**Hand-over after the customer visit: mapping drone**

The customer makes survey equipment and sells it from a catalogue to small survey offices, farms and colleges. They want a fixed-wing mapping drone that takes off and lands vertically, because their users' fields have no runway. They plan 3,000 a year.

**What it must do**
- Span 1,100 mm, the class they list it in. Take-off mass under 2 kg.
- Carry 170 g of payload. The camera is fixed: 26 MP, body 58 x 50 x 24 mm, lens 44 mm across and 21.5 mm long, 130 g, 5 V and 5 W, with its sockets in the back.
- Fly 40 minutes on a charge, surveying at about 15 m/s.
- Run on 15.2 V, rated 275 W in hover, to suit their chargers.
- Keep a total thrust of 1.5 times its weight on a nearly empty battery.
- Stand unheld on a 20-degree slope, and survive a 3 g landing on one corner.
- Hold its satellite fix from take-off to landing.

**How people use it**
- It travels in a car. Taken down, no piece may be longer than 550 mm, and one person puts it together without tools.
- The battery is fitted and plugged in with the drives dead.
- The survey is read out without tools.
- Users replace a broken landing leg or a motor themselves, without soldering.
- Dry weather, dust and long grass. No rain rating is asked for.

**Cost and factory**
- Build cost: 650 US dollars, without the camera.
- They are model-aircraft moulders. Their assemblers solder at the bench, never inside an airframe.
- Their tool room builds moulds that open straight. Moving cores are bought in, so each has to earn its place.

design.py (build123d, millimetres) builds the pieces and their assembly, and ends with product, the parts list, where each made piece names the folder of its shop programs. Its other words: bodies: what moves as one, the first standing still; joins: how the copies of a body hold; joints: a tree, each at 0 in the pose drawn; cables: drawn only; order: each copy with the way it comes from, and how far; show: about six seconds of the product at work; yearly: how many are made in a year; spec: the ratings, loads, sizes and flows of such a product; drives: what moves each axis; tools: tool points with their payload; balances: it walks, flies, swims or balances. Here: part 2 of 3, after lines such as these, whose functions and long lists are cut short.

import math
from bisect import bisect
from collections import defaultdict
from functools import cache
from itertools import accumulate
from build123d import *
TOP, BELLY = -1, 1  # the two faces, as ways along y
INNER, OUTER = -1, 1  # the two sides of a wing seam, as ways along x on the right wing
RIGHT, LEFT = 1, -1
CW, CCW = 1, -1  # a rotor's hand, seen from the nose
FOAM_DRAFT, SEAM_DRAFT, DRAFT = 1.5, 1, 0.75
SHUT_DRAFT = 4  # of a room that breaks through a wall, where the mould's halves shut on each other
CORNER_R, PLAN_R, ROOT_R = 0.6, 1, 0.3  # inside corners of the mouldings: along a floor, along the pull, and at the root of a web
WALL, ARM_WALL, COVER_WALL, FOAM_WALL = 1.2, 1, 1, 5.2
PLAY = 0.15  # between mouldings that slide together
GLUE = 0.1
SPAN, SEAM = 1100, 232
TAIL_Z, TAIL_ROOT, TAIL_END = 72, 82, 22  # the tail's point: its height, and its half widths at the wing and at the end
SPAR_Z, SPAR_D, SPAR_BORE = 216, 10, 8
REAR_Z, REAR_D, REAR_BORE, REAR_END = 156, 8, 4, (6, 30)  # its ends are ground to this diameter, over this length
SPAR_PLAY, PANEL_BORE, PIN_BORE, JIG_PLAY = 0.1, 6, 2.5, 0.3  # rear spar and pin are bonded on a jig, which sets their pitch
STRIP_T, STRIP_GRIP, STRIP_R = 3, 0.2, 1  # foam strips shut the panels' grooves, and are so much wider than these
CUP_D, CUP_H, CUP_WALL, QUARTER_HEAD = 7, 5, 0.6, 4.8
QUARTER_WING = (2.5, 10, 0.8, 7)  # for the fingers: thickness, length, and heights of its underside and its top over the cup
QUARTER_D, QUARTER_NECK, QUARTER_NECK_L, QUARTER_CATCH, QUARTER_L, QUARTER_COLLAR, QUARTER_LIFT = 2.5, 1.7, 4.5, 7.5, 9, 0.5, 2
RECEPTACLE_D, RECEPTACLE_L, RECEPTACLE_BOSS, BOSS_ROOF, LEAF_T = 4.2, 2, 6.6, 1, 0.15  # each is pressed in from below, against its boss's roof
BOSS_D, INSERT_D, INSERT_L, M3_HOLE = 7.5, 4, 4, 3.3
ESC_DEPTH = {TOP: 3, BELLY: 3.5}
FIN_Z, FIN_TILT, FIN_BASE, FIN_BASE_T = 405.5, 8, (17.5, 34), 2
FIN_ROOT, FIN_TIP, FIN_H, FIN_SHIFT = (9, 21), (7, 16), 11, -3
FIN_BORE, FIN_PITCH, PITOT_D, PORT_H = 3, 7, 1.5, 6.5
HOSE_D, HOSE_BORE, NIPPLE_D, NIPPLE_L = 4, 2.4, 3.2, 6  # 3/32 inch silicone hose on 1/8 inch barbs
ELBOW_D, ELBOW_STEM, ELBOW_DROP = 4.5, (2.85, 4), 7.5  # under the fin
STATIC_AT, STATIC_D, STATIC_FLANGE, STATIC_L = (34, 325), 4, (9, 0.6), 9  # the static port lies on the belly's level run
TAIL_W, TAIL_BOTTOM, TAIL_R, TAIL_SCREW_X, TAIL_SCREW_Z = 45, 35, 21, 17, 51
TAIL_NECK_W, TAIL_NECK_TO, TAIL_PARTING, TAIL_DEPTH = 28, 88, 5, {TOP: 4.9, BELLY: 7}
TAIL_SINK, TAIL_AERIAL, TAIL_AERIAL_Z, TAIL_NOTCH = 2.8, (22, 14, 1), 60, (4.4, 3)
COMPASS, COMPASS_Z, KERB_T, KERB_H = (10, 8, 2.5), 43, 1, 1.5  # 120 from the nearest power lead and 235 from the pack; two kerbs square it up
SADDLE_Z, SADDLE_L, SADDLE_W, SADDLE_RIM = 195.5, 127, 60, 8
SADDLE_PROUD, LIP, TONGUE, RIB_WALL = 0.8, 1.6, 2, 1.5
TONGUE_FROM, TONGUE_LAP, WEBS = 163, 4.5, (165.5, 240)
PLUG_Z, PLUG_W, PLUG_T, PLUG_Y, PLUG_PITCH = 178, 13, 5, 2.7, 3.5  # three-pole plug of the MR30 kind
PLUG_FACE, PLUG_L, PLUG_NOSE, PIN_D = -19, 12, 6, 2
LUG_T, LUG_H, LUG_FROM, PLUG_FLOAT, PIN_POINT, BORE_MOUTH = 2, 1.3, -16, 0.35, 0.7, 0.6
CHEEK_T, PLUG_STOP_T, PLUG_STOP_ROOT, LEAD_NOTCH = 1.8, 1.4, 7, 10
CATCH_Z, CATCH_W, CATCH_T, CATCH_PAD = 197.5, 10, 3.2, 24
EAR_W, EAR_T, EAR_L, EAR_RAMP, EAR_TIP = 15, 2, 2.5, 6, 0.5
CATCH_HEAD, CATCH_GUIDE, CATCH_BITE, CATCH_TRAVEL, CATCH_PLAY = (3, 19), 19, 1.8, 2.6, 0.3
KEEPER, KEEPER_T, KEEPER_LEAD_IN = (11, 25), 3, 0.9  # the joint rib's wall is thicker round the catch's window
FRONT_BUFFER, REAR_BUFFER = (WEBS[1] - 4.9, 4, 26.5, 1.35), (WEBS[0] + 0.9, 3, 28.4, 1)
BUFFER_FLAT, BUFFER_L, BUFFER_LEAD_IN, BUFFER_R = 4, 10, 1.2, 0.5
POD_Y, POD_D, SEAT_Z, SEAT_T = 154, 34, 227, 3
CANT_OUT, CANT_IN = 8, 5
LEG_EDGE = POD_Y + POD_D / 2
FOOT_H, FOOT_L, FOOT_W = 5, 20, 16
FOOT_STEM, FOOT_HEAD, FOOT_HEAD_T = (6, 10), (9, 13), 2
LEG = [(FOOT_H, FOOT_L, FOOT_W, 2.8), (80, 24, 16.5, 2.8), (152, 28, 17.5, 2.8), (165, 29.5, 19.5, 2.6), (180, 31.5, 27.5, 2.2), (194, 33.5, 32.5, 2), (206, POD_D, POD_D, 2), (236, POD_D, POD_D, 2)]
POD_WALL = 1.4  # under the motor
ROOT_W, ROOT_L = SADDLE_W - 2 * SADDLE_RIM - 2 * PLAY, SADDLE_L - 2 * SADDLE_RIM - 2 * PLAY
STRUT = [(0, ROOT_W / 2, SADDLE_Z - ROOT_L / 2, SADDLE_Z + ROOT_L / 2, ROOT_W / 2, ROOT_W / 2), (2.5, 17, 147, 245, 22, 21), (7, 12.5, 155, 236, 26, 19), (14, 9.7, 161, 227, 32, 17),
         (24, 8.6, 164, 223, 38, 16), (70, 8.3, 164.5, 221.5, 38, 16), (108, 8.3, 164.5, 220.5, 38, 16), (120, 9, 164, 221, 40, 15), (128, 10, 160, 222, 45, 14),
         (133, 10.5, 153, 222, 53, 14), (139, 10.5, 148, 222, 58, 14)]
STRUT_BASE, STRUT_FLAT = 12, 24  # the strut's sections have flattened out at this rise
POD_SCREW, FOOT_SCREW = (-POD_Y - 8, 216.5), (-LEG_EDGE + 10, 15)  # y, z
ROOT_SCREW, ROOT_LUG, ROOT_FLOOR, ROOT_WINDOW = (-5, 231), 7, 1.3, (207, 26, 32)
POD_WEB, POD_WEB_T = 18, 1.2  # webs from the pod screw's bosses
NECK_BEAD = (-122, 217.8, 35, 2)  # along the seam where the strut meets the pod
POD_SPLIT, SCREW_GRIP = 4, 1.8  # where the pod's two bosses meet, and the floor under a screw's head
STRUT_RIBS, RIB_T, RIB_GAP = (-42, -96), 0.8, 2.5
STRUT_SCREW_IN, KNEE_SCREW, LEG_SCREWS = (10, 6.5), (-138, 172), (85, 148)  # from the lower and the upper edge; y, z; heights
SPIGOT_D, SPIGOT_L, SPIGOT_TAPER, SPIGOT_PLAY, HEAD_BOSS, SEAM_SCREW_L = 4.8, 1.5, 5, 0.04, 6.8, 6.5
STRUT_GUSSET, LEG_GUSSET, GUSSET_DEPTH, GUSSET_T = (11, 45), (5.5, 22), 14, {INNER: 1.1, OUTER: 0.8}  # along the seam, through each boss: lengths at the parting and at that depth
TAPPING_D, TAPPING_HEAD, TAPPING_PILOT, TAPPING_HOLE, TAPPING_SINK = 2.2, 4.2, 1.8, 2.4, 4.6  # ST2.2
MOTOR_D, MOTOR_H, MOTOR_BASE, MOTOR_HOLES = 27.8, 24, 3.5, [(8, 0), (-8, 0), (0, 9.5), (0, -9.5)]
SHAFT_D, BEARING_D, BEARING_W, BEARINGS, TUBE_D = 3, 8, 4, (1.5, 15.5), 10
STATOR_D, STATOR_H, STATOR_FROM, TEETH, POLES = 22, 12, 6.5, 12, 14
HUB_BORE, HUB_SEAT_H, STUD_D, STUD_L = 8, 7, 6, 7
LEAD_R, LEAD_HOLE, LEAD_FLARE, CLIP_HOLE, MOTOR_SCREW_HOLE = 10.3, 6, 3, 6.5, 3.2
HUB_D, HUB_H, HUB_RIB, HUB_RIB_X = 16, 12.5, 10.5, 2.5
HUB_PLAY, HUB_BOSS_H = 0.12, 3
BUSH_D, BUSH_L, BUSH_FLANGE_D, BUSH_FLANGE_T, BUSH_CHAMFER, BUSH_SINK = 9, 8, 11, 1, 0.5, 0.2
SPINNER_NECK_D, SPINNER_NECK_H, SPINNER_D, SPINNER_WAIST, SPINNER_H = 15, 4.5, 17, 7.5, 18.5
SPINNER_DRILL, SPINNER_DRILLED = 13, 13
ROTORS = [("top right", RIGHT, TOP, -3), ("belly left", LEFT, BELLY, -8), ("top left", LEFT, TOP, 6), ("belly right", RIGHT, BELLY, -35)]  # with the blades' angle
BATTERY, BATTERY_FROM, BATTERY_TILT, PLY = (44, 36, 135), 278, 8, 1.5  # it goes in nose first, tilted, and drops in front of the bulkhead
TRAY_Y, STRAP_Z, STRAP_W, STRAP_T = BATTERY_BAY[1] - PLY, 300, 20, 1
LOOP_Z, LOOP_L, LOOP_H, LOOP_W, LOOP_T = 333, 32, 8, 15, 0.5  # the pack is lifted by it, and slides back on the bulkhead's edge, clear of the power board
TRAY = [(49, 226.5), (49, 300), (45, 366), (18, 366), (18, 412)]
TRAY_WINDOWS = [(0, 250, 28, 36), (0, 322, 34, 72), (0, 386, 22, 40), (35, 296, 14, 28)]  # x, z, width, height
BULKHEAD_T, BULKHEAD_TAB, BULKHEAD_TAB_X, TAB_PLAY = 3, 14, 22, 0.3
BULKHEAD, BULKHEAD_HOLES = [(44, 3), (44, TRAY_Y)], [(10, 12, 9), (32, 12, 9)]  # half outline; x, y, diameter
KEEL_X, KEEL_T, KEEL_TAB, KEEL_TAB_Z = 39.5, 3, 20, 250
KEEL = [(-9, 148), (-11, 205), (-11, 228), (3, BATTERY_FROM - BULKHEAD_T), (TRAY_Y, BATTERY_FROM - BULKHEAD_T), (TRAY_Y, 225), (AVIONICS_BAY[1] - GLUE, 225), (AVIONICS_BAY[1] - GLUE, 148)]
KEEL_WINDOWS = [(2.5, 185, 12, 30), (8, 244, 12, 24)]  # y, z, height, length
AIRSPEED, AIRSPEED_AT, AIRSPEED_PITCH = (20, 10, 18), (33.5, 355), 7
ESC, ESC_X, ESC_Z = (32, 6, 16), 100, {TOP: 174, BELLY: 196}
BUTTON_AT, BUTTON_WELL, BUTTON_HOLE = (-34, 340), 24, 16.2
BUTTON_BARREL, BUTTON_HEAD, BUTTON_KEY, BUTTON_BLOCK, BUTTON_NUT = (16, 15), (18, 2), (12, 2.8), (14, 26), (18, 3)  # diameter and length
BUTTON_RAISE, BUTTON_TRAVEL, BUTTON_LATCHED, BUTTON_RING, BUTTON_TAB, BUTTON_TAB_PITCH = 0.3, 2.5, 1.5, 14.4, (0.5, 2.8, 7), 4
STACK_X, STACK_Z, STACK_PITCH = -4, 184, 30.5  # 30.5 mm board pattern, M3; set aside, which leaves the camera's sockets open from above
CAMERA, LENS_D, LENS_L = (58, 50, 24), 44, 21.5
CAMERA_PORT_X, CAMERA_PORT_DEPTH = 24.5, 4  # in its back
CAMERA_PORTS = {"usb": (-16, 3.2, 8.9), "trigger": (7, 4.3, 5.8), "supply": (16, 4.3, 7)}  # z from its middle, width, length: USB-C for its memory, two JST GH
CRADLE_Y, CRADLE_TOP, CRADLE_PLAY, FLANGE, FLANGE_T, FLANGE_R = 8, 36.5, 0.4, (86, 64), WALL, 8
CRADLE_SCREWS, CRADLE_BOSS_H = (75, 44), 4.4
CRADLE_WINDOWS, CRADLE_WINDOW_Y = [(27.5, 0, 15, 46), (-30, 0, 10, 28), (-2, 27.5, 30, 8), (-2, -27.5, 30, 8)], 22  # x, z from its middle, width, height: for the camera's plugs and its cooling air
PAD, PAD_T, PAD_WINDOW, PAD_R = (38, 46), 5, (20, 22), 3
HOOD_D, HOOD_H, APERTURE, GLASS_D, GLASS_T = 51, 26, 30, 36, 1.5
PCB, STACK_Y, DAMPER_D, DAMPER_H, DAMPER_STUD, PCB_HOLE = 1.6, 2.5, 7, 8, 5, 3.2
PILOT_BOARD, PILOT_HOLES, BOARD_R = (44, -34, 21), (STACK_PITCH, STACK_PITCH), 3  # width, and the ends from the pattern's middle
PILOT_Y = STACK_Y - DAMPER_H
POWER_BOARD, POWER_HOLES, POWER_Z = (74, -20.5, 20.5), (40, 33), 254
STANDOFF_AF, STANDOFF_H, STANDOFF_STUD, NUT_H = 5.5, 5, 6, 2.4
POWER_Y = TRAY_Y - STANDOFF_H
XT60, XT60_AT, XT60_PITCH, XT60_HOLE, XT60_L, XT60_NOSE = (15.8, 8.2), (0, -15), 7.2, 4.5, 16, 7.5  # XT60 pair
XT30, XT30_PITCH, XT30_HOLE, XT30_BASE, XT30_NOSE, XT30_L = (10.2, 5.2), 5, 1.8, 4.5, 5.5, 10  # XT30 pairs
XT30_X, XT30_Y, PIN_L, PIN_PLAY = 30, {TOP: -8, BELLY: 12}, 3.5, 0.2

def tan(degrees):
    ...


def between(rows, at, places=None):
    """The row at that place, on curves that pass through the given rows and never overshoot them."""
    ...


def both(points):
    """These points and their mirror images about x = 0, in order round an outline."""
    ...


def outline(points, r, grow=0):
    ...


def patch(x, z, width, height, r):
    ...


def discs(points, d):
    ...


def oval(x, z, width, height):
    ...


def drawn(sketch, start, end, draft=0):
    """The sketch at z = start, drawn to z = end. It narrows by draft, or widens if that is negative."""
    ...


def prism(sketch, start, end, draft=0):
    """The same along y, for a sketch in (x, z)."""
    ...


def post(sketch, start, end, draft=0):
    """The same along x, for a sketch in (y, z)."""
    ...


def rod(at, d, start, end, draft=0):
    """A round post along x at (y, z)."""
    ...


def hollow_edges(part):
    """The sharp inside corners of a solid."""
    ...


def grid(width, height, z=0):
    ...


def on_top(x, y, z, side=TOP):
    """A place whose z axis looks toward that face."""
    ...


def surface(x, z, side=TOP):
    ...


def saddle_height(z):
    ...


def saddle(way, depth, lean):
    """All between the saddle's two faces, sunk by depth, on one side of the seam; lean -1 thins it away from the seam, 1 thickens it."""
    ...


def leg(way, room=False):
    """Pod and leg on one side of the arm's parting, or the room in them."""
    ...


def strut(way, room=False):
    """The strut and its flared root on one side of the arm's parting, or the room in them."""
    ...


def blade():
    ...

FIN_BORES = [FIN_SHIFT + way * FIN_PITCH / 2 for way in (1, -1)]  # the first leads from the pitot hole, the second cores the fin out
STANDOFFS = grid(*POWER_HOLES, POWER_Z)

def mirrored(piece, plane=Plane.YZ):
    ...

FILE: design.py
def make_pitot_fin(drilled=True):
    """Stands on z = 0, with y toward the nose."""
    with BuildPart() as fin:
        with BuildSketch():
            Ellipse(FIN_BASE[0] / 2, FIN_BASE[1] / 2)
        extrude(amount=FIN_BASE_T)
        for z, (width, length) in ((FIN_BASE_T, FIN_ROOT), (FIN_BASE_T + FIN_H, FIN_TIP)):
            with BuildSketch(Plane.XY.offset(z)):
                with Locations((0, FIN_SHIFT)):
                    SlotOverall(length, width, rotation=90)
        loft()
        fillet(fin.edges().group_by(Axis.Z)[-1], 2.5)
        add(drawn(discs([(0, y) for y in FIN_BORES], FIN_BORE), 0, FIN_H, DRAFT), mode=Mode.SUBTRACT)
        if drilled:
            add(prism(discs([(0, FIN_BASE_T + PORT_H)], PITOT_D), FIN_BORES[0], FIN_BASE[1]), mode=Mode.SUBTRACT)
    return fin.part


def tail_outline(inset):
    with BuildSketch() as sketch:
        with Locations((0, (TAIL_BOTTOM + TAIL_Z - 0.3) / 2)):
            Rectangle(TAIL_W - 2 * inset, TAIL_Z - 0.3 - TAIL_BOTTOM - 2 * inset)
        fillet(sketch.vertices().group_by(Axis.Y)[0], TAIL_R - inset)
    return sketch.sketch


def tail_coax_notch():
    return prism(patch(0, TAIL_NECK_TO - 1, TAIL_NOTCH[0], 4, 0), TAIL_PARTING, TAIL_PARTING + TAIL_NOTCH[1], DRAFT)


def tail_neck(inset):
    """Lies in the foam."""
    return patch(0, TAIL_NECK_TO - 12, TAIL_NECK_W - 2 * inset, 24 - 2 * inset, PLAN_R + WALL - inset)


def tail_room(side, screws):
    face = TAIL_PARTING + side * TAIL_DEPTH[side]
    with BuildPart() as room:
        add([prism(plan, TAIL_PARTING, face - side * WALL, FOAM_DRAFT) for plan in (tail_outline(WALL), tail_neck(WALL))])
        add([prism(oval(x + math.copysign(3, x), z, 13, 7), TAIL_PARTING - side, face, -DRAFT) for x, z in screws], mode=Mode.SUBTRACT)
        upright = room.edges().filter_by(lambda edge: edge.bounding_box().size.Y > WALL)
        fillet(upright.filter_by(lambda edge: abs(edge.center().X) > TAIL_SCREW_X + 1 or abs(edge.center().Z - TAIL_Z) < 2 * WALL), PLAN_R)
        fillet(room.faces().sort_by(Axis.Y)[0 if side == TOP else -1].edges(), CORNER_R)
    return room.part


def tail_shell(side):
    face, screws = TAIL_PARTING + side * TAIL_DEPTH[side], both([(TAIL_SCREW_X, TAIL_SCREW_Z)])
    with BuildPart() as shell:
        add(prism(tail_outline(0), TAIL_PARTING, face, FOAM_DRAFT))
        chamfer(shell.faces().sort_by(Axis.Y)[0 if side == TOP else -1].edges(), 0.7)
        add(prism(tail_neck(0), TAIL_PARTING, face, FOAM_DRAFT))
        add(tail_room(side, screws), mode=Mode.SUBTRACT)
        if side == TOP:
            add(prism(discs(screws, TAPPING_HOLE), TAIL_PARTING, face), mode=Mode.SUBTRACT)
            add(prism(discs(screws, TAPPING_SINK), face, face + TAIL_SINK), mode=Mode.SUBTRACT)
        else:
            add(prism(discs(screws, TAPPING_PILOT), TAIL_PARTING, face - 1.2), mode=Mode.SUBTRACT)
            add(tail_coax_notch(), mode=Mode.SUBTRACT)
            for x, z in both([((COMPASS[0] + KERB_T) / 2 + GLUE, COMPASS_Z)]):
                add(prism(patch(x, z, KERB_T, COMPASS[1], 0), face - WALL, face - WALL - KERB_H, DRAFT))
    return shell.part


def make_tail_top():
    return tail_shell(TOP)


def make_tail_belly():
    return tail_shell(BELLY)


STACK = [(STACK_X + x, z) for x, z in grid(*PILOT_HOLES, STACK_Z)]


def cradle_room():
    with BuildPart() as room:
        add(prism(patch(0, STACK_Z, *(size + 2 * CRADLE_PLAY for size in CAMERA[:2]), 3), CRADLE_Y + WALL, CRADLE_TOP, -DRAFT))
        fillet(room.faces().sort_by(Axis.Y)[0].edges(), CORNER_R)
    return room.part


def cradle_windows():
    return [prism(patch(x, STACK_Z + z, width, height, 3), CRADLE_Y - 1, CRADLE_WINDOW_Y, SHUT_DRAFT) for x, z, width, height in CRADLE_WINDOWS]


def make_camera_cradle():
    room, screws = [size + 2 * CRADLE_PLAY for size in CAMERA[:2]], grid(*CRADLE_SCREWS, STACK_Z)
    with BuildPart() as cradle:
        add(prism(patch(0, STACK_Z, *(size + 2 * WALL for size in room), 4.5), CRADLE_Y, CRADLE_TOP, -DRAFT))
        add(prism(patch(0, STACK_Z, *FLANGE, FLANGE_R), CRADLE_TOP - FLANGE_T, CRADLE_TOP))
        add(prism(discs(screws, BOSS_D), CRADLE_TOP - FLANGE_T, CRADLE_TOP - FLANGE_T - CRADLE_BOSS_H, DRAFT))
        add(prism(discs(STACK, BOSS_D), CRADLE_Y, STACK_Y, DRAFT))
        fillet(hollow_edges(cradle.part), CORNER_R)
        add(cradle_room(), mode=Mode.SUBTRACT)
        add(prism(discs(screws, INSERT_D), CRADLE_TOP, CRADLE_TOP - FLANGE_T - CRADLE_BOSS_H + 1, DRAFT), mode=Mode.SUBTRACT)
        add(prism(discs(STACK, INSERT_D), STACK_Y, CRADLE_Y + 0.2, DRAFT), mode=Mode.SUBTRACT)
        add([prism(patch(0, STACK_Z, *PAD_WINDOW, PAD_R), CRADLE_Y - 1, CRADLE_WINDOW_Y, DRAFT), *cradle_windows()], mode=Mode.SUBTRACT)
    return cradle.part


def make_lens_surround():
    with BuildPart() as hood:
        with BuildSketch():
            RectangleRounded(*FLANGE, FLANGE_R)
            with GridLocations(*CRADLE_SCREWS, 2, 2):
                Circle(M3_HOLE / 2, mode=Mode.SUBTRACT)
        extrude(amount=FLANGE_T)
        with BuildSketch():
            Circle(HOOD_D / 2)
        extrude(amount=HOOD_H, taper=3)
        fillet(hood.edges().group_by(Axis.Z)[-1], 3)
        fillet(hood.edges().filter_by(GeomType.CIRCLE).filter_by(lambda e: abs(e.center().Z - FLANGE_T) < 0.01 and e.radius > LENS_D / 2), 1.5)
        with BuildSketch():
            Circle(HOOD_D / 2 - WALL)
        extrude(amount=HOOD_H - WALL - 1, taper=3, mode=Mode.SUBTRACT)
        Cylinder((GLASS_D + CORNER_R) / 2, 2 * (HOOD_H - WALL), mode=Mode.SUBTRACT)  # the glass's seat
        fillet(hollow_edges(hood.part), CORNER_R)
        Cylinder(APERTURE / 2, 2 * HOOD_H, mode=Mode.SUBTRACT)
    return hood.part


def make_battery_tray():
    """Flat, in the body's x and z."""
    with BuildPart() as tray:
        with BuildSketch():
            add(outline(both(TRAY), 4))
            for x, z, width, height in TRAY_WINDOWS:
                add(patch(x, z, width, height, 4), mode=Mode.SUBTRACT)
            with Locations(*both([(BATTERY[0] / 2 + STRAP_T / 2, STRAP_Z)])):
                SlotOverall(STRAP_W + 4, 2.5, rotation=90, mode=Mode.SUBTRACT)
            with Locations(*both([(BULKHEAD_TAB_X, BATTERY_FROM - BULKHEAD_T / 2)])):
                Rectangle(BULKHEAD_TAB + TAB_PLAY, BULKHEAD_T + TAB_PLAY, mode=Mode.SUBTRACT)
            with Locations(*both([(KEEL_X + KEEL_T / 2, KEEL_TAB_Z)])):
                Rectangle(KEEL_T + TAB_PLAY, KEEL_TAB + TAB_PLAY, mode=Mode.SUBTRACT)
            for places, d in ((STANDOFFS, PCB_HOLE), ([BUTTON_AT], BUTTON_HOLE), ([STATIC_AT], HOSE_D + 3)):
                add(discs(places, d), mode=Mode.SUBTRACT)
        extrude(amount=PLY)
    return tray.part


def make_bulkhead():
    """Flat, in the body's x and y. The pack stands on it."""
    with BuildPart() as bulkhead:
        with BuildSketch():
            add(outline(both(BULKHEAD), 1.5))
            with Locations(*both([(BULKHEAD_TAB_X, TRAY_Y)])):
                Rectangle(BULKHEAD_TAB, 2 * PLY - 0.2)
            for x, y, d in both(BULKHEAD_HOLES):
                add(discs([(x, y)], d), mode=Mode.SUBTRACT)
        extrude(amount=BULKHEAD_T)
    return bulkhead.part


def make_keel_rib():
    """Flat, in the body's y and z."""
    with BuildPart() as keel:
        with BuildSketch():
            add(outline(KEEL[::-1], 1))
            with Locations((TRAY_Y, KEEL_TAB_Z)):
                Rectangle(2 * PLY - 0.2, KEEL_TAB)
            for z, d in ((SPAR_Z, SPAR_D), (REAR_Z, REAR_D)):
                add(discs([(0, z)], d + 2 * GLUE), mode=Mode.SUBTRACT)
            for window in KEEL_WINDOWS:
                add(oval(*window), mode=Mode.SUBTRACT)
        extrude(amount=KEEL_T)
    return keel.part


def board(width, low, high, pattern, pads=()):
    with BuildPart() as pcb:
        with BuildSketch():
            add(patch(0, (low + high) / 2, width, high - low, BOARD_R))
            add(discs(grid(*pattern), PCB_HOLE), mode=Mode.SUBTRACT)
            for points, d in pads:
                add(discs(points, d), mode=Mode.SUBTRACT)
        extrude(amount=PCB)
    return pcb.part


def poles(x, y, pitch):
    return [(x + way * pitch / 2, y) for way in (-1, 1)]


XT30_AT = [(wing * XT30_X, XT30_Y[side]) for _, wing, side, _ in ROTORS]


def make_power_board():
    return board(*POWER_BOARD, POWER_HOLES, [(poles(*XT60_AT, XT60_PITCH), XT60_HOLE), *((poles(*at, XT30_PITCH), XT30_HOLE) for at in XT30_AT)])


def make_autopilot():
    return board(*PILOT_BOARD, PILOT_HOLES)


# ---------------------------------------------------------------- wing joint; x from the seam, on the right wing

def rib_opening():
    return prism(oval(0, SADDLE_Z, SADDLE_W - 2 * SADDLE_RIM, SADDLE_L - 2 * SADDLE_RIM), -60, 60)


def catch_slot(grow):
    return patch(0, CATCH_Z, CATCH_T + 2 * grow, EAR_W + 2 * grow, 0)


def keeper_window(grow=0):
    """A T: the catch's ears pass only on the top's side, so a panel of the other wing, which comes upside down, stops short."""
    top, shoulder, belly = -CATCH_T / 2 - CATCH_TRAVEL - grow, EAR_T - CATCH_T / 2 - CATCH_BITE + grow, CATCH_T / 2 + CATCH_PLAY + grow
    wide, narrow = (width / 2 + CATCH_PLAY + grow for width in (EAR_W, CATCH_W))
    half = [(top, wide), (shoulder, wide), (shoulder, narrow), (belly, narrow)]
    with BuildSketch() as sketch:
        Polygon(*((y, CATCH_Z - z) for y, z in half), *((y, CATCH_Z + z) for y, z in half[::-1]), align=None)
    return sketch.sketch


def rib_windows(way):
    """For the sockets and the catch."""
    end = way * (SADDLE_W / 2 + 1)
    if way == OUTER:
        return [post(catch_slot(GLUE / 2), end, CATCH_GUIDE - 1, -0.6)]
    mouth = KEEPER_T - SADDLE_W / 2
    with BuildPart() as window:
        for x, grow in ((end, 0), (mouth - KEEPER_LEAD_IN, 0), (mouth + GLUE, KEEPER_LEAD_IN)):
            with BuildSketch(Plane.YZ.offset(x)):
                add(keeper_window(grow))
        loft(ruled=True)
    return [window.part, post(patch(0, PLUG_Z, 2 * PLUG_Y + PLUG_T + GLUE, PLUG_W + GLUE, 0), end, end + 4)]  # the sockets go in from the body's side, with their leads on


def rib_room(way):
    """Between the two lips."""
    with BuildPart() as room:
        add(prism(oval(0, SADDLE_Z, SADDLE_W - 2 * RIB_WALL, SADDLE_L - 2 * RIB_WALL), -20, 20))
        add(saddle(way, LIP, -1), mode=Mode.INTERSECT)
        split(bisect_by=Plane.YZ, keep=Keep.TOP if way > 0 else Keep.BOTTOM)
        fillet(room.edges().filter_by(lambda edge: abs(edge.center().Y) > 1 and abs(edge.center().X) > 1), RIB_WALL / 2)
    return room.part


@cache
def rib(way):
    """Half a saddle on both faces: two lips that hold the arms' tongues, round sleeves for the spars."""
    face, far = way * GLUE, way * SADDLE_W / 2
    bores = (SPAR_D + GLUE, REAR_END[0] + JIG_PLAY) if way == INNER else (SPAR_BORE, REAR_BORE - SPAR_PLAY + JIG_PLAY)
    inside = [rod((0, z), d + 2.2, face, far, -DRAFT) for z, d in zip((SPAR_Z, REAR_Z), bores)]
    inside += [post(patch(0, z, 30, 1.2, 0), face, far, -0.5) & saddle(way, LIP + TONGUE + 0.2 + PLAY, 1) for z in WEBS]  # the arms' floors rest on these
    if way == INNER:  # cheeks for the sockets
        inside += [post(patch(0, PLUG_Z + end * (PLUG_W + CHEEK_T + 3 * GLUE) / 2, 2 * PLUG_Y + 3.4, CHEEK_T, 0), PLUG_FACE - 1, far, -0.5) for end in (1, -1)]
    else:
        inside += [post(catch_slot(1.2), CATCH_GUIDE, far, -DRAFT),
                   post(patch(0, PLUG_Z, 2 * PLUG_Y + 3, 1.2, 0), -PLUG_FACE, far, -0.5)]  # meets the plug of an arm of the wrong hand
    with BuildPart() as half:
        add(prism(oval(0, SADDLE_Z, SADDLE_W, SADDLE_L), -20, 20))
        add(saddle(way, 0, -1), mode=Mode.INTERSECT)
        split(bisect_by=Plane.YZ.offset(face), keep=Keep.TOP if way > 0 else Keep.BOTTOM)
        add([rib_room(way), rib_opening()], mode=Mode.SUBTRACT)
        within = prism(oval(0, SADDLE_Z, SADDLE_W - RIB_WALL, SADDLE_L - RIB_WALL), -20, 20)
        for feature in inside:
            add(feature & within)
            fillet(hollow_edges(half.part), ROOT_R)
        if way == INNER:
            add(post(patch(0, CATCH_Z + 0.5, *KEEPER, 0), far + KEEPER_T, far, -DRAFT) & within)
        add(rib_windows(way), mode=Mode.SUBTRACT)
        if way == INNER:  # notches for the sockets' lugs
            add([post(patch(side * PLUG_Y, PLUG_Z, LUG_T + GLUE, PLUG_W + 2 * LUG_H + GLUE, 0), far - 1, SOCKET_BACK) for side in (TOP, BELLY)], mode=Mode.SUBTRACT)
        for z, d in zip((SPAR_Z, REAR_Z), bores):  # the bores open from the seam for the glue
            add([rod((0, z), d, 0, far + way, -DRAFT), rod((0, z), d + 0.6, face, face + way * 0.8, 30)], mode=Mode.SUBTRACT)
    return half.part


def make_joint_rib():
    return rib(INNER)


def make_left_joint_rib():
    return mirrored(rib(INNER))


def make_root_rib():
    return rib(OUTER)


def make_wing_catch():
    """A leaf whose two ears drop behind the joint rib's wall; a finger frees it through the belly."""
    wall, (head, width), top = SADDLE_W / 2, CATCH_HEAD, -CATCH_T / 2
    face = -wall - PLAY
    with BuildPart() as catch:
        with BuildSketch(Plane.XZ.offset(top)):
            add(patch((head - CATCH_PAD) / 2, 0, 2 * wall + head + CATCH_PAD, CATCH_W, 2))
            add(patch((CATCH_GUIDE + wall + head) / 2, 0, wall + head - CATCH_GUIDE, EAR_W, 1))
            add(patch(wall + head / 2, 0, head, width, 0.5))
        extrude(amount=CATCH_T)
        with BuildSketch():
            Polygon((face, top), (face, top + EAR_T), (face - EAR_L, top + EAR_T), (face - EAR_L - EAR_RAMP, top + EAR_TIP), (face - EAR_L - EAR_RAMP, top), align=None)
        extrude(amount=EAR_W / 2, both=True)
    return catch.part


def buffer_outline(z, thickness, back, rise):
    """From the seam, with a ramp for each arm's floor."""
    floor = round(saddle_height(z + thickness / 2) - LIP - 0.2 - TONGUE + (back - BUFFER_FLAT) * tan(DRAFT), 1)
    half = [(back, floor + rise), (back - BUFFER_FLAT, floor + rise), (back - BUFFER_L, floor - BUFFER_LEAD_IN)]
    return [*half, *((x, -y) for x, y in half[::-1])]


def arm_buffer(buffer):
    with BuildPart() as rubber:
        with BuildSketch():
            add(outline(buffer_outline(*buffer), BUFFER_R))
        extrude(amount=buffer[1])
    return rubber.part

def make_front_buffer():
    return arm_buffer(FRONT_BUFFER)


def make_rear_buffer():
    return arm_buffer(REAR_BUFFER)


# ---------------------------------------------------------------- arms; the clockwise one, on the right wing's top, x from the seam

def seat(hand=CW):
    return Pos(0, -POD_Y, SEAT_Z) * Rot(-CANT_IN, 0, 0) * Rot(0, hand * CANT_OUT, 0)


LEAD_AT = (-LEAD_R * math.sqrt(0.5), LEAD_R * math.sqrt(0.5))
SEAT_HOLES = [((0, 0), CLIP_HOLE), *((at, MOTOR_SCREW_HOLE) for at in MOTOR_HOLES)]
ARM_SCREWS = [(POD_SCREW, POD_SPLIT, 9.5), (FOOT_SCREW, 0, 6.5), (ROOT_SCREW, 0, 6.5)]  # place, where the shells meet, length
FOOT_Y = FOOT_L / 2 - LEG_EDGE
IN_STRUT = [(y, edge + way * inset) for y in STRUT_RIBS for edge, way, inset in zip(between(STRUT, -y - STRUT_BASE)[2:4], (1, -1), STRUT_SCREW_IN)]
IN_LEG = [(between(LEG, z)[1] / 2 - LEG_EDGE, z) for z in LEG_SCREWS]
SEAM_SCREWS = [*IN_STRUT, KNEE_SCREW, *IN_LEG]


def beyond(way, z, reach):
    """All from a line at z, which leans by the draft, to z + reach."""
    with BuildSketch() as sketch:
        Polygon(*[(-POD_D, z - way * POD_D * tan(DRAFT)), (POD_D, z + way * POD_D * tan(DRAFT)), (POD_D, z + reach), (-POD_D, z + reach)][::1 if reach > 0 else -1], align=None)
    return sketch.sketch


def root_floor(way, depth, step):
    """All under the root's floor, which lies deeper where it has a tongue."""
    return [saddle(way, depth + TONGUE, 1), saddle(way, depth, 1) & prism(beyond(way, step, -SADDLE_L), -20, 20)]


def round_root(edges):
    """Those that run round the arm's root, along its tongue."""
    return edges.filter_by(lambda edge: edge.length > 2 * ROOT_W and edge.center().Y > -STRUT_BASE)


def lead_notch(way):
    return post(patch(-7, PLUG_Z, 9, LEAD_NOTCH, 0), -way, way * 5, 3)


def lead_slot():
    """Open to the seat's rim, so that the motor's lead is laid in with its plug on."""
    (x, y), r = LEAD_AT, LEAD_HOLE / 2
    lean = Vector(0, r).rotate(Axis.Z, -LEAD_FLARE)
    mouth = lean.Y + POD_D / 3 * tan(LEAD_FLARE)
    with BuildPart() as slot:
        with BuildSketch(Plane.XY.offset(-SEAT_T - 0.5)):
            with BuildLine():
                ThreePointArc((x + lean.X, y - lean.Y), (x + r, y), (x + lean.X, y + lean.Y))
                Polyline((x + lean.X, y + lean.Y), (x + lean.X - POD_D / 3, y + mouth), (x + lean.X - POD_D / 3, y - mouth), (x + lean.X, y - lean.Y))
            make_face()
        extrude(amount=SEAT_T + 0.5)
    return seat() * slot.part


def plug_pocket():
    """The plug floats in it on its two lugs, which slide in from the seam."""
    room = 2 * PLUG_FLOAT - 0.1
    return [post(patch(-PLUG_Y, PLUG_Z, PLUG_T + room, PLUG_W + room, 0), PLUG_FACE - 0.5, 1, -0.5),
            post(patch(-PLUG_Y, PLUG_Z, LUG_T + room, PLUG_W + 2 * LUG_H + room, 0), LUG_FROM - PLAY, 1, -0.5),
            post(patch(-PLUG_Y / 4, PLUG_Z, PLUG_Y, PLUG_W + room, 0), LUG_FROM - PLAY - WALL, 1, -3)]  # the lips over the lugs open toward the seam


def spigots(play=0):
    return [rod(at, SPIGOT_D + play, 0, SPIGOT_L, SPIGOT_TAPER) for at in SEAM_SCREWS]


def foot_hole():
    return drawn(oval(0, FOOT_Y, *(size + 0.2 for size in FOOT_STEM)), FOOT_H - 1, FOOT_H + ARM_WALL + 1)


def root_window():
    return prism(oval(0, *ROOT_WINDOW), -5, -12)


def screw_sinks(way):
    if way == OUTER:
        return [rod(at, TAPPING_SINK, SPIGOT_L + SCREW_GRIP, POD_D, -0.5) for at in SEAM_SCREWS]
    return [rod(at, TAPPING_SINK, meet - SCREW_GRIP, -POD_D, -0.5) for at, meet, _ in ARM_SCREWS[:2]]


def gusset(way, length, base):
    with BuildPart() as web:
        for x, size in ((PLAY, length), (GUSSET_DEPTH, base)):
            with BuildSketch(Plane.YZ.offset(way * x)):
                Rectangle(size, GUSSET_T[way] + 2 * x * tan(DRAFT))
        loft()
    return web.part


def arm_room(way):
    far = way * POD_D
    with BuildPart() as room:
        add([leg(way, True), strut(way, True)])
        add(root_floor(way, LIP + 0.2 - ROOT_FLOOR, TONGUE_FROM + 1.2), mode=Mode.SUBTRACT)
        fillet(round_root(room.edges()), ARM_WALL / 2)
        webs = [*(Pos(0, *at) * gusset(way, *STRUT_GUSSET) for at in (*IN_STRUT, KNEE_SCREW)), *(Pos(0, *at) * Rot(90, 0, 0) * gusset(way, *LEG_GUSSET) for at in IN_LEG)]
        webs += [post(patch(y, SADDLE_Z, RIB_T, 80, 0), way * RIB_GAP, far, -0.5) for y in STRUT_RIBS]
        add([web.cut(*(rod(at, SPIGOT_D - 0.8, 0, far) for at in SEAM_SCREWS)) for web in webs], mode=Mode.SUBTRACT)  # they end in the bosses' walls
        fillet(room.edges(Select.NEW).filter_by(lambda edge: edge.length > 2 * ARM_WALL), ROOT_R)
        stays = [rod(at, HEAD_BOSS if way == OUTER else SPIGOT_D + 0.2, -way, far, -0.5) for at in SEAM_SCREWS]
        stays += [rod(at, 7.2 if way == INNER else 5.2, meet or -way, far, -0.5) for at, meet, _ in ARM_SCREWS[:2]]
        y, z = POD_SCREW
        stays += [post(web, way * (POD_SPLIT + 0.5), far, -0.5) for web in (patch(y - POD_WEB / 2, z, POD_WEB, POD_WEB_T, 0), patch(y, z - POD_WEB / 2, POD_WEB_T, POD_WEB, 0))]
        y, low, length, radius = NECK_BEAD
        high = SEAT_Z - (SEAT_T + 2 if way == INNER else 0)  # the inner shell's passes under the seat
        stays += [post(patch(y, (low + high) / 2, length, high - low, radius), -way, far, -0.5)]
        if way == INNER:  # the bosses are cored down to the wall
            stays = [stay.cut(*(rod(at, TAPPING_PILOT - 0.1, 0, far, 0.5) for at in SEAM_SCREWS)) for stay in stays]
        add(stays, mode=Mode.SUBTRACT)
        if way == OUTER:
            add(seat() * drawn(discs([(0, 0)], POD_D + 4), -SEAT_T, 20), mode=Mode.SUBTRACT)
    return room.part


@cache
def arm_shell(way, drilled=True):
    tongue = oval(0, SADDLE_Z, ROOT_W + 2 * TONGUE_LAP, ROOT_L + 2 * TONGUE_LAP) & beyond(way, TONGUE_FROM, SADDLE_L)
    with BuildPart() as shell:
        add([leg(way), strut(way)])
        add(prism(tongue, -1, -20) & saddle(way, LIP + PLAY, -1))
        split(bisect_by=Plane.YZ, keep=Keep.TOP if way > 0 else Keep.BOTTOM)
        add([*root_floor(way, LIP + 0.2, TONGUE_FROM - 0.5), seat() * drawn(discs([(0, 0)], POD_D + 6), 0, 20)], mode=Mode.SUBTRACT)
        fillet(round_root(hollow_edges(shell.part)), ROOT_R)  # where the tongue leaves the root
        add(arm_room(way), mode=Mode.SUBTRACT)
        floor = saddle(way, LIP + 1.5, -1)
        add(post(patch(ROOT_SCREW[0] - 2, ROOT_SCREW[1], 10, 6, 2.9), 0, -SCREW_GRIP if way == INNER else ROOT_LUG, DRAFT) & floor)
        if way == INNER:
            add(post(patch(-4.7, PLUG_Z, 9, PLUG_W + 2 * (LUG_H + PLUG_FLOAT + WALL), 0), 0, LUG_FROM - PLAY - WALL, 0.5) & floor)
            add(plug_pocket(), mode=Mode.SUBTRACT)
            add(rod(POD_SCREW, 7.2, POD_SPLIT, -1, -0.5))
            add(spigots())
            add([rod(at, TAPPING_PILOT, SPIGOT_L, SPIGOT_L + SCREW_GRIP - SEAM_SCREW_L - 0.8) for at in SEAM_SCREWS], mode=Mode.SUBTRACT)
            add([*screw_sinks(way), *(rod(at, TAPPING_HOLE, meet, meet - SCREW_GRIP) for at, meet, _ in ARM_SCREWS)], mode=Mode.SUBTRACT)
        else:
            add(seat() * drawn(discs([(0, 0)], POD_D - 2 * POD_WALL - 2), -SEAT_T, 0))  # the motor's seat reaches into the inner shell
            add([rod(at, TAPPING_PILOT, meet, meet - SCREW_GRIP + length + 0.8) for at, meet, length in ARM_SCREWS], mode=Mode.SUBTRACT)
            add([*spigots(SPIGOT_PLAY), *screw_sinks(way), *(rod(at, TAPPING_HOLE, SPIGOT_L, SPIGOT_L + SCREW_GRIP) for at in SEAM_SCREWS), lead_slot()], mode=Mode.SUBTRACT)
            for z in (PLUG_Z + end * (PLUG_W - PLUG_STOP_T) / 2 for end in (1, -1)):  # two fingers shut the plug's pocket, and take the push of mating
                add(post(patch(-4.7, z, 9, PLUG_STOP_T + 0.2, 0), 0, PLUG_STOP_ROOT, 0.5) & floor)
                add(post(patch(-PLUG_Y - 0.1, z, PLUG_T - 0.4, PLUG_STOP_T, 0), 0, PLUG_FACE + PLUG_L + PLAY, 0.5))
            if drilled:
                add([seat() * drawn(discs([at], d), -SEAT_T - 0.5, 1) for at, d in SEAT_HOLES], mode=Mode.SUBTRACT)
        add([lead_notch(way), root_window(), foot_hole()], mode=Mode.SUBTRACT)
    return shell.part


def make_cw_inner_shell():
    return arm_shell(INNER)


def make_cw_outer_shell():
    return arm_shell(OUTER)


def make_ccw_inner_shell():
    return mirrored(arm_shell(INNER))


def make_ccw_outer_shell():
    return mirrored(arm_shell(OUTER))


def make_foot():
    with BuildPart() as foot:
        with BuildSketch():
            RectangleRounded(FOOT_W, FOOT_L, 6.5)
        extrude(amount=FOOT_H)
        fillet(foot.edges().group_by(Axis.Z)[0], 3.5)
        for size, low, high in ((FOOT_STEM, FOOT_H, FOOT_H + ARM_WALL + 0.1), (FOOT_HEAD, FOOT_H + ARM_WALL + 0.1, FOOT_H + ARM_WALL + FOOT_HEAD_T)):
            add(drawn(oval(0, 0, *size), low, high))
    return foot.part


# ---------------------------------------------------------------- bought parts

HUB_STEP = HUB_SEAT_H + 0.3


def hub_bore():
    """Fits the motor's seat at its top, and opens from there."""
    return drawn(discs([(0, 0)], HUB_BORE + HUB_PLAY), HUB_STEP, -1, -2 * DRAFT)


@cache
def make_ccw_propeller():
    with BuildPart() as propeller:
        with BuildSketch():
            Circle(HUB_D / 2)
        extrude(amount=HUB_H, taper=1)
        with PolarLocations(0, 2):
            add(blade())
        for x in (HUB_RIB_X, -HUB_RIB_X):  # grip ribs
            add(drawn(patch(x, 0, 1.3, 2 * HUB_RIB, 0), 0, HUB_H - 1, DRAFT) & drawn(discs([(0, 0)], 2 * HUB_RIB), 0, HUB_H, 13))
        add(drawn(discs([(0, 0)], SPINNER_DRILL - GLUE), HUB_H, HUB_H + HUB_BOSS_H, DRAFT))  # the cap's seat
        add([hub_bore(), drawn(discs([(0, 0)], BUSH_D), HUB_STEP, HUB_H + HUB_BOSS_H)], mode=Mode.SUBTRACT)
    return propeller.part


def make_cw_propeller():
    return mirrored(make_ccw_propeller(), Plane.XZ)


def make_hub_bush():
    """The insert that the hub is moulded round, with its flange at z = 0. Its M6 thread is left-handed in a clockwise propeller, so that drag screws either one on."""
    r, bore = BUSH_D / 2, STUD_D / 2
    with BuildPart() as bush:
        with BuildSketch(Plane.XZ):
            Polygon((bore, BUSH_FLANGE_T), (bore, BUSH_SINK - BUSH_L), (bore + BUSH_SINK, -BUSH_L), (r - BUSH_CHAMFER, -BUSH_L), (r, BUSH_CHAMFER - BUSH_L), (r, 0),
                    (BUSH_FLANGE_D / 2, 0), (BUSH_FLANGE_D / 2, BUSH_FLANGE_T), align=None)
        revolve(axis=Axis.Z)
    return bush.part


def make_spinner():
    """The cap on a hub, black on the clockwise propellers and silver on the others."""
    r, bore = SPINNER_D / 2, SPINNER_DRILL / 2
    with BuildPart() as spinner:
        with BuildSketch(Plane.XZ):
            with BuildLine():
                Polyline((r, SPINNER_H - r), (r, SPINNER_WAIST), (SPINNER_NECK_D / 2, SPINNER_NECK_H), (SPINNER_NECK_D / 2, 0), (bore, 0), (bore, SPINNER_DRILLED),
                         (0, SPINNER_DRILLED + bore / tan(59)), (0, SPINNER_H))
                RadiusArc((0, SPINNER_H), (r, SPINNER_H - r), r)
            make_face()
        revolve(axis=Axis.Z)
    return spinner.part


def turned(*points):
    with BuildPart() as piece:
        with BuildSketch(Plane.XZ):
            Polygon(*points, align=None)
        revolve(axis=Axis.Z)
    return piece.part


def make_tube(d, bore, length):
    with BuildPart() as tube:
        with BuildSketch():
            Circle(d / 2)
            if bore:
                Circle(bore / 2, mode=Mode.SUBTRACT)
        extrude(amount=length)
        chamfer(tube.edges().filter_by(lambda e: e.geom_type == GeomType.CIRCLE and e.radius > d / 2 - 0.01), min(0.3, length / 10))
    return tube.part


def make_rear_spar():
    """Its ends are ground to fit the joint ribs, which have no room for more under the arms' roots."""
    bore, r, (d, end), length = REAR_BORE / 2, REAR_D / 2, REAR_END, 2 * SEAM - 1
    half = [(bore, 0), (d / 2 - 0.3, 0), (d / 2, 0.3), (d / 2, end), (r, end)]
    return turned(*half, *((x, length - z) for x, z in half[::-1]))


def make_button_screw(length):
    """ISO 7380 M3."""
    with BuildPart() as screw:
        add(turned((0, -length), (1.15, -length), (1.5, 0.36 - length), (1.5, 0), (2.85, 0), (2.85, 0.25), (2.3, 1.05), (1.2, 1.65), (0, 1.65)))
        with BuildSketch(Plane.XY.offset(0.6)):
            RegularPolygon(1, 6, major_radius=False)
        extrude(amount=2, mode=Mode.SUBTRACT)
    return screw.part


def make_tapping_screw(length):
    r, head = TAPPING_D / 2, TAPPING_HEAD / 2
    with BuildPart() as screw:
        add(turned((0, -length), (0.2, -length), (r, 1.76 - length), (r, 0), (head, 0), (head, 1.06), (1.4, 1.8), (0, 1.8)))
        with PolarLocations(0, 2, angular_range=180):
            add(drawn(patch(0, 0, 2, 0.5, 0), 0.9, 2), mode=Mode.SUBTRACT)
    return screw.part


def make_insert():
    return turned((1.5, 0), (1.5, -INSERT_L), (INSERT_D / 2, -INSERT_L), (INSERT_D / 2, 0))


def make_stud_cup():
    """Stands on the frame's boss at z = 0. Its rim is rolled in over the stud's collar; the spring under the collar isn't drawn."""
    r, hole, mouth, rim = CUP_D / 2, QUARTER_D / 2 + 0.05, QUARTER_HEAD / 2 + 0.05, CUP_H - CUP_WALL
    return turned((hole, 0), (r - 0.3, 0), (r, 0.3), (r, CUP_H - 0.3), (r - 0.3, CUP_H), (mouth, CUP_H), (mouth, rim), (r - CUP_WALL, rim), (r - CUP_WALL, CUP_WALL), (hole, CUP_WALL))


def make_hatch_stud():
    """Locked, with its barbs along x and its wing along y. The leaves lie on its square neck, and hold it there until fingers turn it."""
    r, head, collar, under = QUARTER_D / 2, QUARTER_HEAD / 2, CUP_D / 2 - CUP_WALL - 0.05, CUP_H - CUP_WALL - QUARTER_LIFT - QUARTER_COLLAR
    neck, (thick, length, low, high) = QUARTER_NECK_L - QUARTER_CATCH, QUARTER_WING
    top = CUP_H + low + 1
    with BuildPart() as stud:
        add(turned((0, neck), (r, neck), (r, under), (collar, under), (collar, under + QUARTER_COLLAR), (head, under + QUARTER_COLLAR), (head, top), (0, top)))
        add(drawn(patch(0, 0, QUARTER_NECK, QUARTER_NECK, 0), -QUARTER_CATCH, neck))
        barbs = turned((0, -QUARTER_L), (0.5, -QUARTER_L), (r, -QUARTER_CATCH - 0.3), (r, -QUARTER_CATCH), (0, -QUARTER_CATCH))
        add(barbs & drawn(patch(0, 0, CUP_D, QUARTER_NECK, 0), -QUARTER_L, 0))
        add(drawn(oval(0, 0, thick, length), CUP_H + low, CUP_H + high))
    return stud.part


def make_stud_receptacle():
    """A collar from z = 0 down, with two leaves that close on the stud's neck."""
    r, neck, end = RECEPTACLE_D / 2, QUARTER_NECK / 2 + 0.02, BOSS_ROOF - QUARTER_CATCH
    bore = QUARTER_D / 2 + 0.2
    with BuildPart() as receptacle:
        add(turned((bore, 0), (bore, -RECEPTACLE_L), (r, -RECEPTACLE_L), (r, 0)))
        with BuildSketch(Plane.XZ):
            Polygon((bore + GLUE, -RECEPTACLE_L), (neck, end), (neck + LEAF_T, end), (bore + GLUE + LEAF_T, -RECEPTACLE_L), align=None)
            mirror(about=Plane.YZ)
        extrude(amount=QUARTER_NECK / 2, both=True)
    return receptacle.part


def make_damper():
    r = DAMPER_D / 2
    return turned((0, -DAMPER_STUD), (1.5, -DAMPER_STUD), (1.5, 0), (r, 0), (r, DAMPER_H), (1.5, DAMPER_H), (1.5, DAMPER_H - 4.5), (0, DAMPER_H - 4.5))


def make_block(width, depth, height, r=1):
    """A boxed unit that stands on z = 0."""
    with BuildPart() as block:
        with BuildSketch():
            RectangleRounded(width, depth, r)
        extrude(amount=height)
    return block.part


def make_motor_base():
    with BuildPart() as base:
        with BuildSketch():
            Circle(MOTOR_D / 2)
            with PolarLocations(LEAD_R, 4, 45):
                Circle(LEAD_HOLE / 2, mode=Mode.SUBTRACT)
            with Locations(*MOTOR_HOLES):
                Circle(1.5, mode=Mode.SUBTRACT)
        extrude(amount=MOTOR_BASE)
        with PolarLocations(MOTOR_D / 2, 4, 45):  # air notches in the rim
            Box(4, 4.5, 3, mode=Mode.SUBTRACT)
        Cylinder(TUBE_D / 2, BEARINGS[1] + BEARING_W, align=(Align.CENTER, Align.CENTER, Align.MIN))
        Cylinder(BEARING_D / 2 - 0.6, 2 * MOTOR_H, mode=Mode.SUBTRACT)
        for low, high in ((0, BEARINGS[0] + BEARING_W), (BEARINGS[1], MOTOR_H)):
            add(drawn(discs([(0, 0)], BEARING_D), low, high), mode=Mode.SUBTRACT)
    return base.part


def stator_teeth():
    with BuildSketch() as sheet:
        Circle(STATOR_D / 2)
        Circle(STATOR_D / 2 - 0.7, mode=Mode.SUBTRACT)
        with PolarLocations(STATOR_D / 2, TEETH, 180 / TEETH):
            Rectangle(3, 1.2, mode=Mode.SUBTRACT)
        with PolarLocations(STATOR_D / 4, TEETH):
            Rectangle(STATOR_D / 2 - 0.6, 1.4)
        Circle(TUBE_D / 2 + 1.2)
        Circle(TUBE_D / 2, mode=Mode.SUBTRACT)
    return sheet.sketch


def make_motor_stator():
    return drawn(stator_teeth(), STATOR_FROM, STATOR_FROM + STATOR_H)


def make_motor_windings():
    inner, outer, head = TUBE_D / 2 + 1.3, STATOR_D / 2 - 1, 1.8
    with BuildPart() as coils:
        with BuildSketch(Plane.XY.offset(STATOR_FROM - head)):
            with PolarLocations(0, TEETH):
                Polygon((inner, -1.4), (outer, -2.2), (outer, 2.2), (inner, 1.4), align=None)
        extrude(amount=STATOR_H + 2 * head)
        add(make_motor_stator(), mode=Mode.SUBTRACT)
        add(turned((inner - 0.5, STATOR_FROM - head), (inner + 1, STATOR_FROM - head), (inner + 1, STATOR_FROM - 0.8), (inner - 0.5, STATOR_FROM - 0.8)))  # links between the coils
    return coils.part


MAGNET_RING = MOTOR_D / 2 - 1


def make_motor_magnets():
    with BuildPart() as magnets:
        with BuildSketch(Plane.XY.offset(STATOR_FROM)):
            Circle(MAGNET_RING)
            Circle(STATOR_D / 2 + 0.25, mode=Mode.SUBTRACT)
            with PolarLocations(STATOR_D / 2, POLES):
                Rectangle(3.2, 1, mode=Mode.SUBTRACT)
        extrude(amount=STATOR_H)
    return magnets.part


def make_motor_bell():
    skirt, roof, seat_top = MOTOR_BASE + 0.5, MOTOR_H - 2.5, MOTOR_H + HUB_SEAT_H
    with BuildPart() as bell:
        add(turned((0, 0.2), (SHAFT_D / 2, 0.2), (SHAFT_D / 2, 0.85), (1.15, 0.85), (1.15, BEARINGS[0]), (SHAFT_D / 2, BEARINGS[0]), (SHAFT_D / 2, BEARINGS[1] + BEARING_W + 0.05),
                   (2.1, BEARINGS[1] + BEARING_W + 0.05), (2.1, roof), (MAGNET_RING, roof), (MAGNET_RING, skirt), (MOTOR_D / 2, skirt), (MOTOR_D / 2, MOTOR_H - 1.5), (MOTOR_D / 2 - 1.5, MOTOR_H),
                   (STUD_D / 2, MOTOR_H), (STUD_D / 2, seat_top + STUD_L - 0.6), (STUD_D / 2 - 0.6, seat_top + STUD_L), (0, seat_top + STUD_L)))
        with BuildSketch(Plane.XY.offset(MOTOR_H)):
            Circle(HUB_BORE / 2)
        extrude(amount=HUB_SEAT_H)
        with BuildSketch(Plane.XY.offset(roof)):
            with PolarLocations(MOTOR_D / 2 - 2, 6, 30):
                RectangleRounded(6, 3.4, 1)  # air windows
        extrude(amount=3, mode=Mode.SUBTRACT)
    return bell.part


def make_camera():
    with BuildPart() as camera:
        add(make_block(*CAMERA, 3))
        with Locations((0, 0, CAMERA[2])):
            Cylinder(LENS_D / 2, LENS_L, align=(Align.CENTER, Align.CENTER, Align.MIN))
        chamfer(camera.edges().group_by(Axis.Z)[-1], 1.5)
        with Locations((0, 0, CAMERA[2] + LENS_L)):
            Cone(5, 12, 6, mode=Mode.SUBTRACT)
        add([drawn(patch(CAMERA_PORT_X, -z, width, length, 1), 0, CAMERA_PORT_DEPTH) for z, width, length in CAMERA_PORTS.values()], mode=Mode.SUBTRACT)
    return camera.part


def make_strap():
    high = BATTERY[1] + PLY
    with BuildPart() as strap:
        with BuildSketch():
            with Locations((0, TRAY_Y + PLY - high / 2)):
                RectangleRounded(BATTERY[0] + 2 * STRAP_T, high + 2 * STRAP_T, STRAP_T)
                Rectangle(BATTERY[0], high, mode=Mode.SUBTRACT)
        extrude(amount=STRAP_W / 2, both=True)
    return strap.part


def make_battery_loop():
    """Lies on the pack at z = 0."""
    with BuildPart() as loop:
        with BuildSketch(Plane.YZ):
            with Locations((0, LOOP_H / 2)):
                SlotOverall(LOOP_L, LOOP_H)
                SlotOverall(LOOP_L - 2 * LOOP_T, LOOP_H - 2 * LOOP_T, mode=Mode.SUBTRACT)
        extrude(amount=LOOP_W / 2, both=True)
    return loop.part


def make_xt60_socket():
    """Stands on the board at z = 0, with its pins below."""
    with BuildPart() as socket:
        add(make_block(*XT60, XT60_L, 0.5))
        add(drawn(patch(0, 0, XT60[0] - 2, XT60[1] - 2, 0.5), XT60_L - XT60_NOSE, XT60_L), mode=Mode.SUBTRACT)
        add(drawn(discs(poles(0, 0, XT60_PITCH), XT60_HOLE - PIN_PLAY), 0, -PIN_L))
    return socket.part


def make_xt60_plug():
    with BuildPart() as plug:
        add(drawn(patch(0, 0, XT60[0] - 1.96, XT60[1] - 1.96, 0.5), XT60_L - XT60_NOSE, XT60_L))
        add(drawn(patch(0, 0, *XT60, 0.5), XT60_L, 2 * XT60_L - XT60_NOSE))
    return plug.part


def make_xt30_socket():
    with BuildPart() as socket:
        add(make_block(*XT30, XT30_BASE, 0.5))
        add(drawn(patch(0, 0, XT30[0] - 1.36, XT30[1] - 1.36, 0.5), XT30_BASE, XT30_BASE + XT30_NOSE))
        add(drawn(discs(poles(0, 0, XT30_PITCH), XT30_HOLE - PIN_PLAY), 0, -PIN_L))
    return socket.part


def make_xt30_plug():
    with BuildPart() as plug:
        add(drawn(patch(0, 0, *XT30, 0.5), XT30_BASE, XT30_BASE + XT30_L))
        add(drawn(patch(0, 0, XT30[0] - 1.4, XT30[1] - 1.4, 0.5), XT30_BASE, XT30_BASE + XT30_NOSE), mode=Mode.SUBTRACT)
    return plug.part


def make_nut(across, d, height):
    with BuildPart() as nut:
        with BuildSketch():
            RegularPolygon(across / 2, 6, major_radius=False, rotation=30)
            Circle(d / 2, mode=Mode.SUBTRACT)
        extrude(amount=height)
    return nut.part


def make_standoff():
    with BuildPart() as standoff:
        add(make_nut(STANDOFF_AF, 3, STANDOFF_H))
        add(drawn(discs([(0, 0)], 3), -STANDOFF_STUD, 1))
    return standoff.part


def make_button_body():
    """Its head seats at z = 0."""
    with BuildPart() as body:
        add(drawn(discs([(0, 0)], BUTTON_HEAD[0]), 0, BUTTON_HEAD[1]))
        chamfer(body.edges().sort_by(Axis.Z)[-1], 0.8)
        for d, depth in (BUTTON_BARREL, BUTTON_BLOCK):
            add(drawn(discs([(0, 0)], d), 0, -depth))
        with Locations((0, 0, -BUTTON_BLOCK[1] - BUTTON_TAB[2] / 2)):
            Box(*BUTTON_TAB)
            with PolarLocations(BUTTON_TAB_PITCH, 4, rotate=False):
                Box(*BUTTON_TAB)
        add(drawn(discs([(0, 0)], BUTTON_RING), BUTTON_HEAD[1] - 0.25, BUTTON_HEAD[1]), mode=Mode.SUBTRACT)
        add(drawn(discs([(0, 0)], BUTTON_KEY[0] + 0.2), BUTTON_HEAD[1] + BUTTON_RAISE - BUTTON_KEY[1] - BUTTON_TRAVEL - 0.1, BUTTON_HEAD[1]), mode=Mode.SUBTRACT)
    return body.part


def make_button_key():
    face = BUTTON_HEAD[1] + BUTTON_RAISE
    with BuildPart() as key:
        add(drawn(discs([(0, 0)], BUTTON_KEY[0]), face - BUTTON_KEY[1], face))
        fillet(key.edges().sort_by(Axis.Z)[-1], 0.25)
    return key.part


PHASES = (-PLUG_PITCH, 0, PLUG_PITCH)
SOCKET_BACK = RIB_WALL - SADDLE_W / 2
SOCKET_CUPS = SOCKET_BACK - RIB_WALL - 1


def make_controller_plug():
    tip = PLUG_FACE - PLUG_NOSE
    with BuildPart() as plug:
        add(post(patch(0, 0, PLUG_T, PLUG_W, 0.5), PLUG_FACE, PLUG_FACE + PLUG_L))
        add([rod((0, z), PIN_D + 0.02, PLUG_FACE, tip) for z in PHASES])
        chamfer(plug.edges().group_by(Axis.X)[0], PIN_POINT)
    return plug.part


def lugs(start, end):
    return post(patch(0, 0, LUG_T, PLUG_W + 2 * LUG_H, 0), start, end)


def make_arm_plug():
    with BuildPart() as plug:
        add(make_controller_plug())
        add(lugs(LUG_FROM, PLUG_FACE + PLUG_L))
    return plug.part


def phase_socket(back):
    face = PLUG_FACE - 0.2
    with BuildPart() as socket:
        add(post(patch(0, 0, PLUG_T, PLUG_W, 0.5), back, face))
        add([rod((0, z), PIN_D + 0.2, back, SOCKET_CUPS) for z in PHASES])
        add([rod((0, z), PIN_D, PLUG_FACE, PLUG_FACE - PLUG_NOSE - 1) for z in PHASES], mode=Mode.SUBTRACT)
        add([rod((0, z), PIN_D + 2 * BORE_MOUTH, face, face - BORE_MOUTH - GLUE, 45) for z in PHASES], mode=Mode.SUBTRACT)
    return socket.part


def make_arm_socket():
    with BuildPart() as socket:
        add(phase_socket(SOCKET_BACK - RIB_WALL))
        add(lugs(SOCKET_BACK - RIB_WALL, SOCKET_BACK))
    return socket.part


def make_nipple():
    """A hose's barb, from z = 0."""
    return turned((PITOT_D / 2, 0), (HOSE_BORE / 2 + 0.1, 0), (HOSE_BORE / 2 + 0.1, NIPPLE_L / 2), (NIPPLE_D / 2, NIPPLE_L / 2), (HOSE_BORE / 2, NIPPLE_L), (PITOT_D / 2, NIPPLE_L))


def make_airspeed_sensor():
    with BuildPart() as sensor:
        add(make_block(AIRSPEED[0], AIRSPEED[2], AIRSPEED[1]))
        with Locations(*((0, way * AIRSPEED_PITCH / 2, AIRSPEED[1]) for way in (1, -1))):
            add(make_nipple())
    return sensor.part


def make_pitot_elbow():
    """Its shoulder seats under the fin at z = 0, and its barb points along x."""
    with BuildPart() as elbow:
        add(drawn(discs([(0, 0)], ELBOW_STEM[0]), 0, ELBOW_STEM[1]))
        add(drawn(patch(0, 0, ELBOW_D, ELBOW_D, 0.5), 0, -ELBOW_DROP - ELBOW_D / 2))
        with Locations(Pos(ELBOW_D / 2, 0, -ELBOW_DROP) * Rot(0, 90, 0)):
            add(make_nipple())
        add([drawn(discs([(0, 0)], PITOT_D + 0.1), -ELBOW_DROP - 1, ELBOW_STEM[1]), rod((0, -ELBOW_DROP), PITOT_D, 0, ELBOW_D / 2)], mode=Mode.SUBTRACT)
    return elbow.part


def make_static_port():
    """Its flange lies on the skin at z = 0."""
    (d, t), bore = STATIC_FLANGE, PITOT_D / 2
    with BuildPart() as port:
        add(turned((bore, -STATIC_L), (STATIC_D / 2, -STATIC_L), (STATIC_D / 2, 0), (d / 2, 0), (d / 2 - 1, t), (bore, t)))
        with Locations(Pos(0, 0, -STATIC_L) * Rot(180, 0, 0)):
            add(make_nipple())
    return port.part


ESC_SOCKET = Pos(ESC[0] / 2 - 1 - SOCKET_CUPS, 0, ESC[1] / 2) * Rot(90, 0, 0)


def make_speed_controller():
    """Stands on its heat spreader, with the motor's socket at its +x end."""
    with BuildPart() as esc:
        add(make_block(ESC[0] - 6, ESC[2], ESC[1]))
        add(drawn(patch(0, 0, ESC[0], ESC[2], 1), ESC[1] / 2 - 0.6, ESC[1] / 2 + 0.6))
        with Locations(ESC_SOCKET):
            add(phase_socket(SOCKET_BACK))
    return esc.part


# ---------------------------------------------------------------- places

def on_belly(x, z, reach=20):
    """A place that lies flat on the belly's skin."""
    at = lambda dx, dz: Vector(x + dx, surface(x + dx, z + dz, BELLY), z + dz)
    along, across = at(0, reach) - at(0, -reach), at(reach, 0) - at(-reach, 0)
    return Location(Plane(at(0, 0), x_dir=across, z_dir=along.cross(across)))


def in_groove(wing, z, strip):
    """A strip's place, with its face on the belly's skin."""
    _, end, root_y, end_y = strip
    along = Vector(wing * (end - SADDLE_W / 2), end_y - root_y, 0)
    return Location(Plane((wing * (SEAM + (end + SADDLE_W / 2) / 2), (root_y + end_y) / 2 - STRIP_T, z), x_dir=along, z_dir=along.cross(Vector(0, 0, -wing))))


WINGS = [Pos(SEAM, 0, 0), Pos(-SEAM, 0, 0) * Rot(0, 0, 180)]  # right, left
HANDS = [-wing * side for _, wing, side, _ in ROTORS]
ARMS = [Pos(wing * SEAM, 0, 0) * Rot(0, 0, 90 + 90 * side) for _, wing, side, _ in ROTORS]
SEATS = [arm * seat(hand) for arm, hand in zip(ARMS, HANDS)]
SPINS = [place * Rot(0, 0, angle) for place, (*_, angle) in zip(SEATS, ROTORS)]
PLUGS = [WINGS[wing == LEFT] * Pos(0, wing * side * PLUG_Y, PLUG_Z) for _, wing, side, _ in ROTORS]
ESC_Y = ESC[1] - ESC_DEPTH[TOP]
ESCS = [on_top(wing * ESC_X, ESC_Y, ESC_Z[side]) * Rot(0, 0, 90 - 90 * wing) for _, wing, side, _ in ROTORS]
ALONG_X = Rot(0, 90, 0)
BATTERY_Y = TRAY_Y - BATTERY[1] / 2
POWER_PLACE, PILOT_PLACE = on_top(0, POWER_Y, POWER_Z), on_top(STACK_X, PILOT_Y, STACK_Z)
XT60_PLACE = POWER_PLACE * Pos(*XT60_AT, PCB)

XT30_PLACES = [POWER_PLACE * Pos(*at, PCB) for at in XT30_AT]
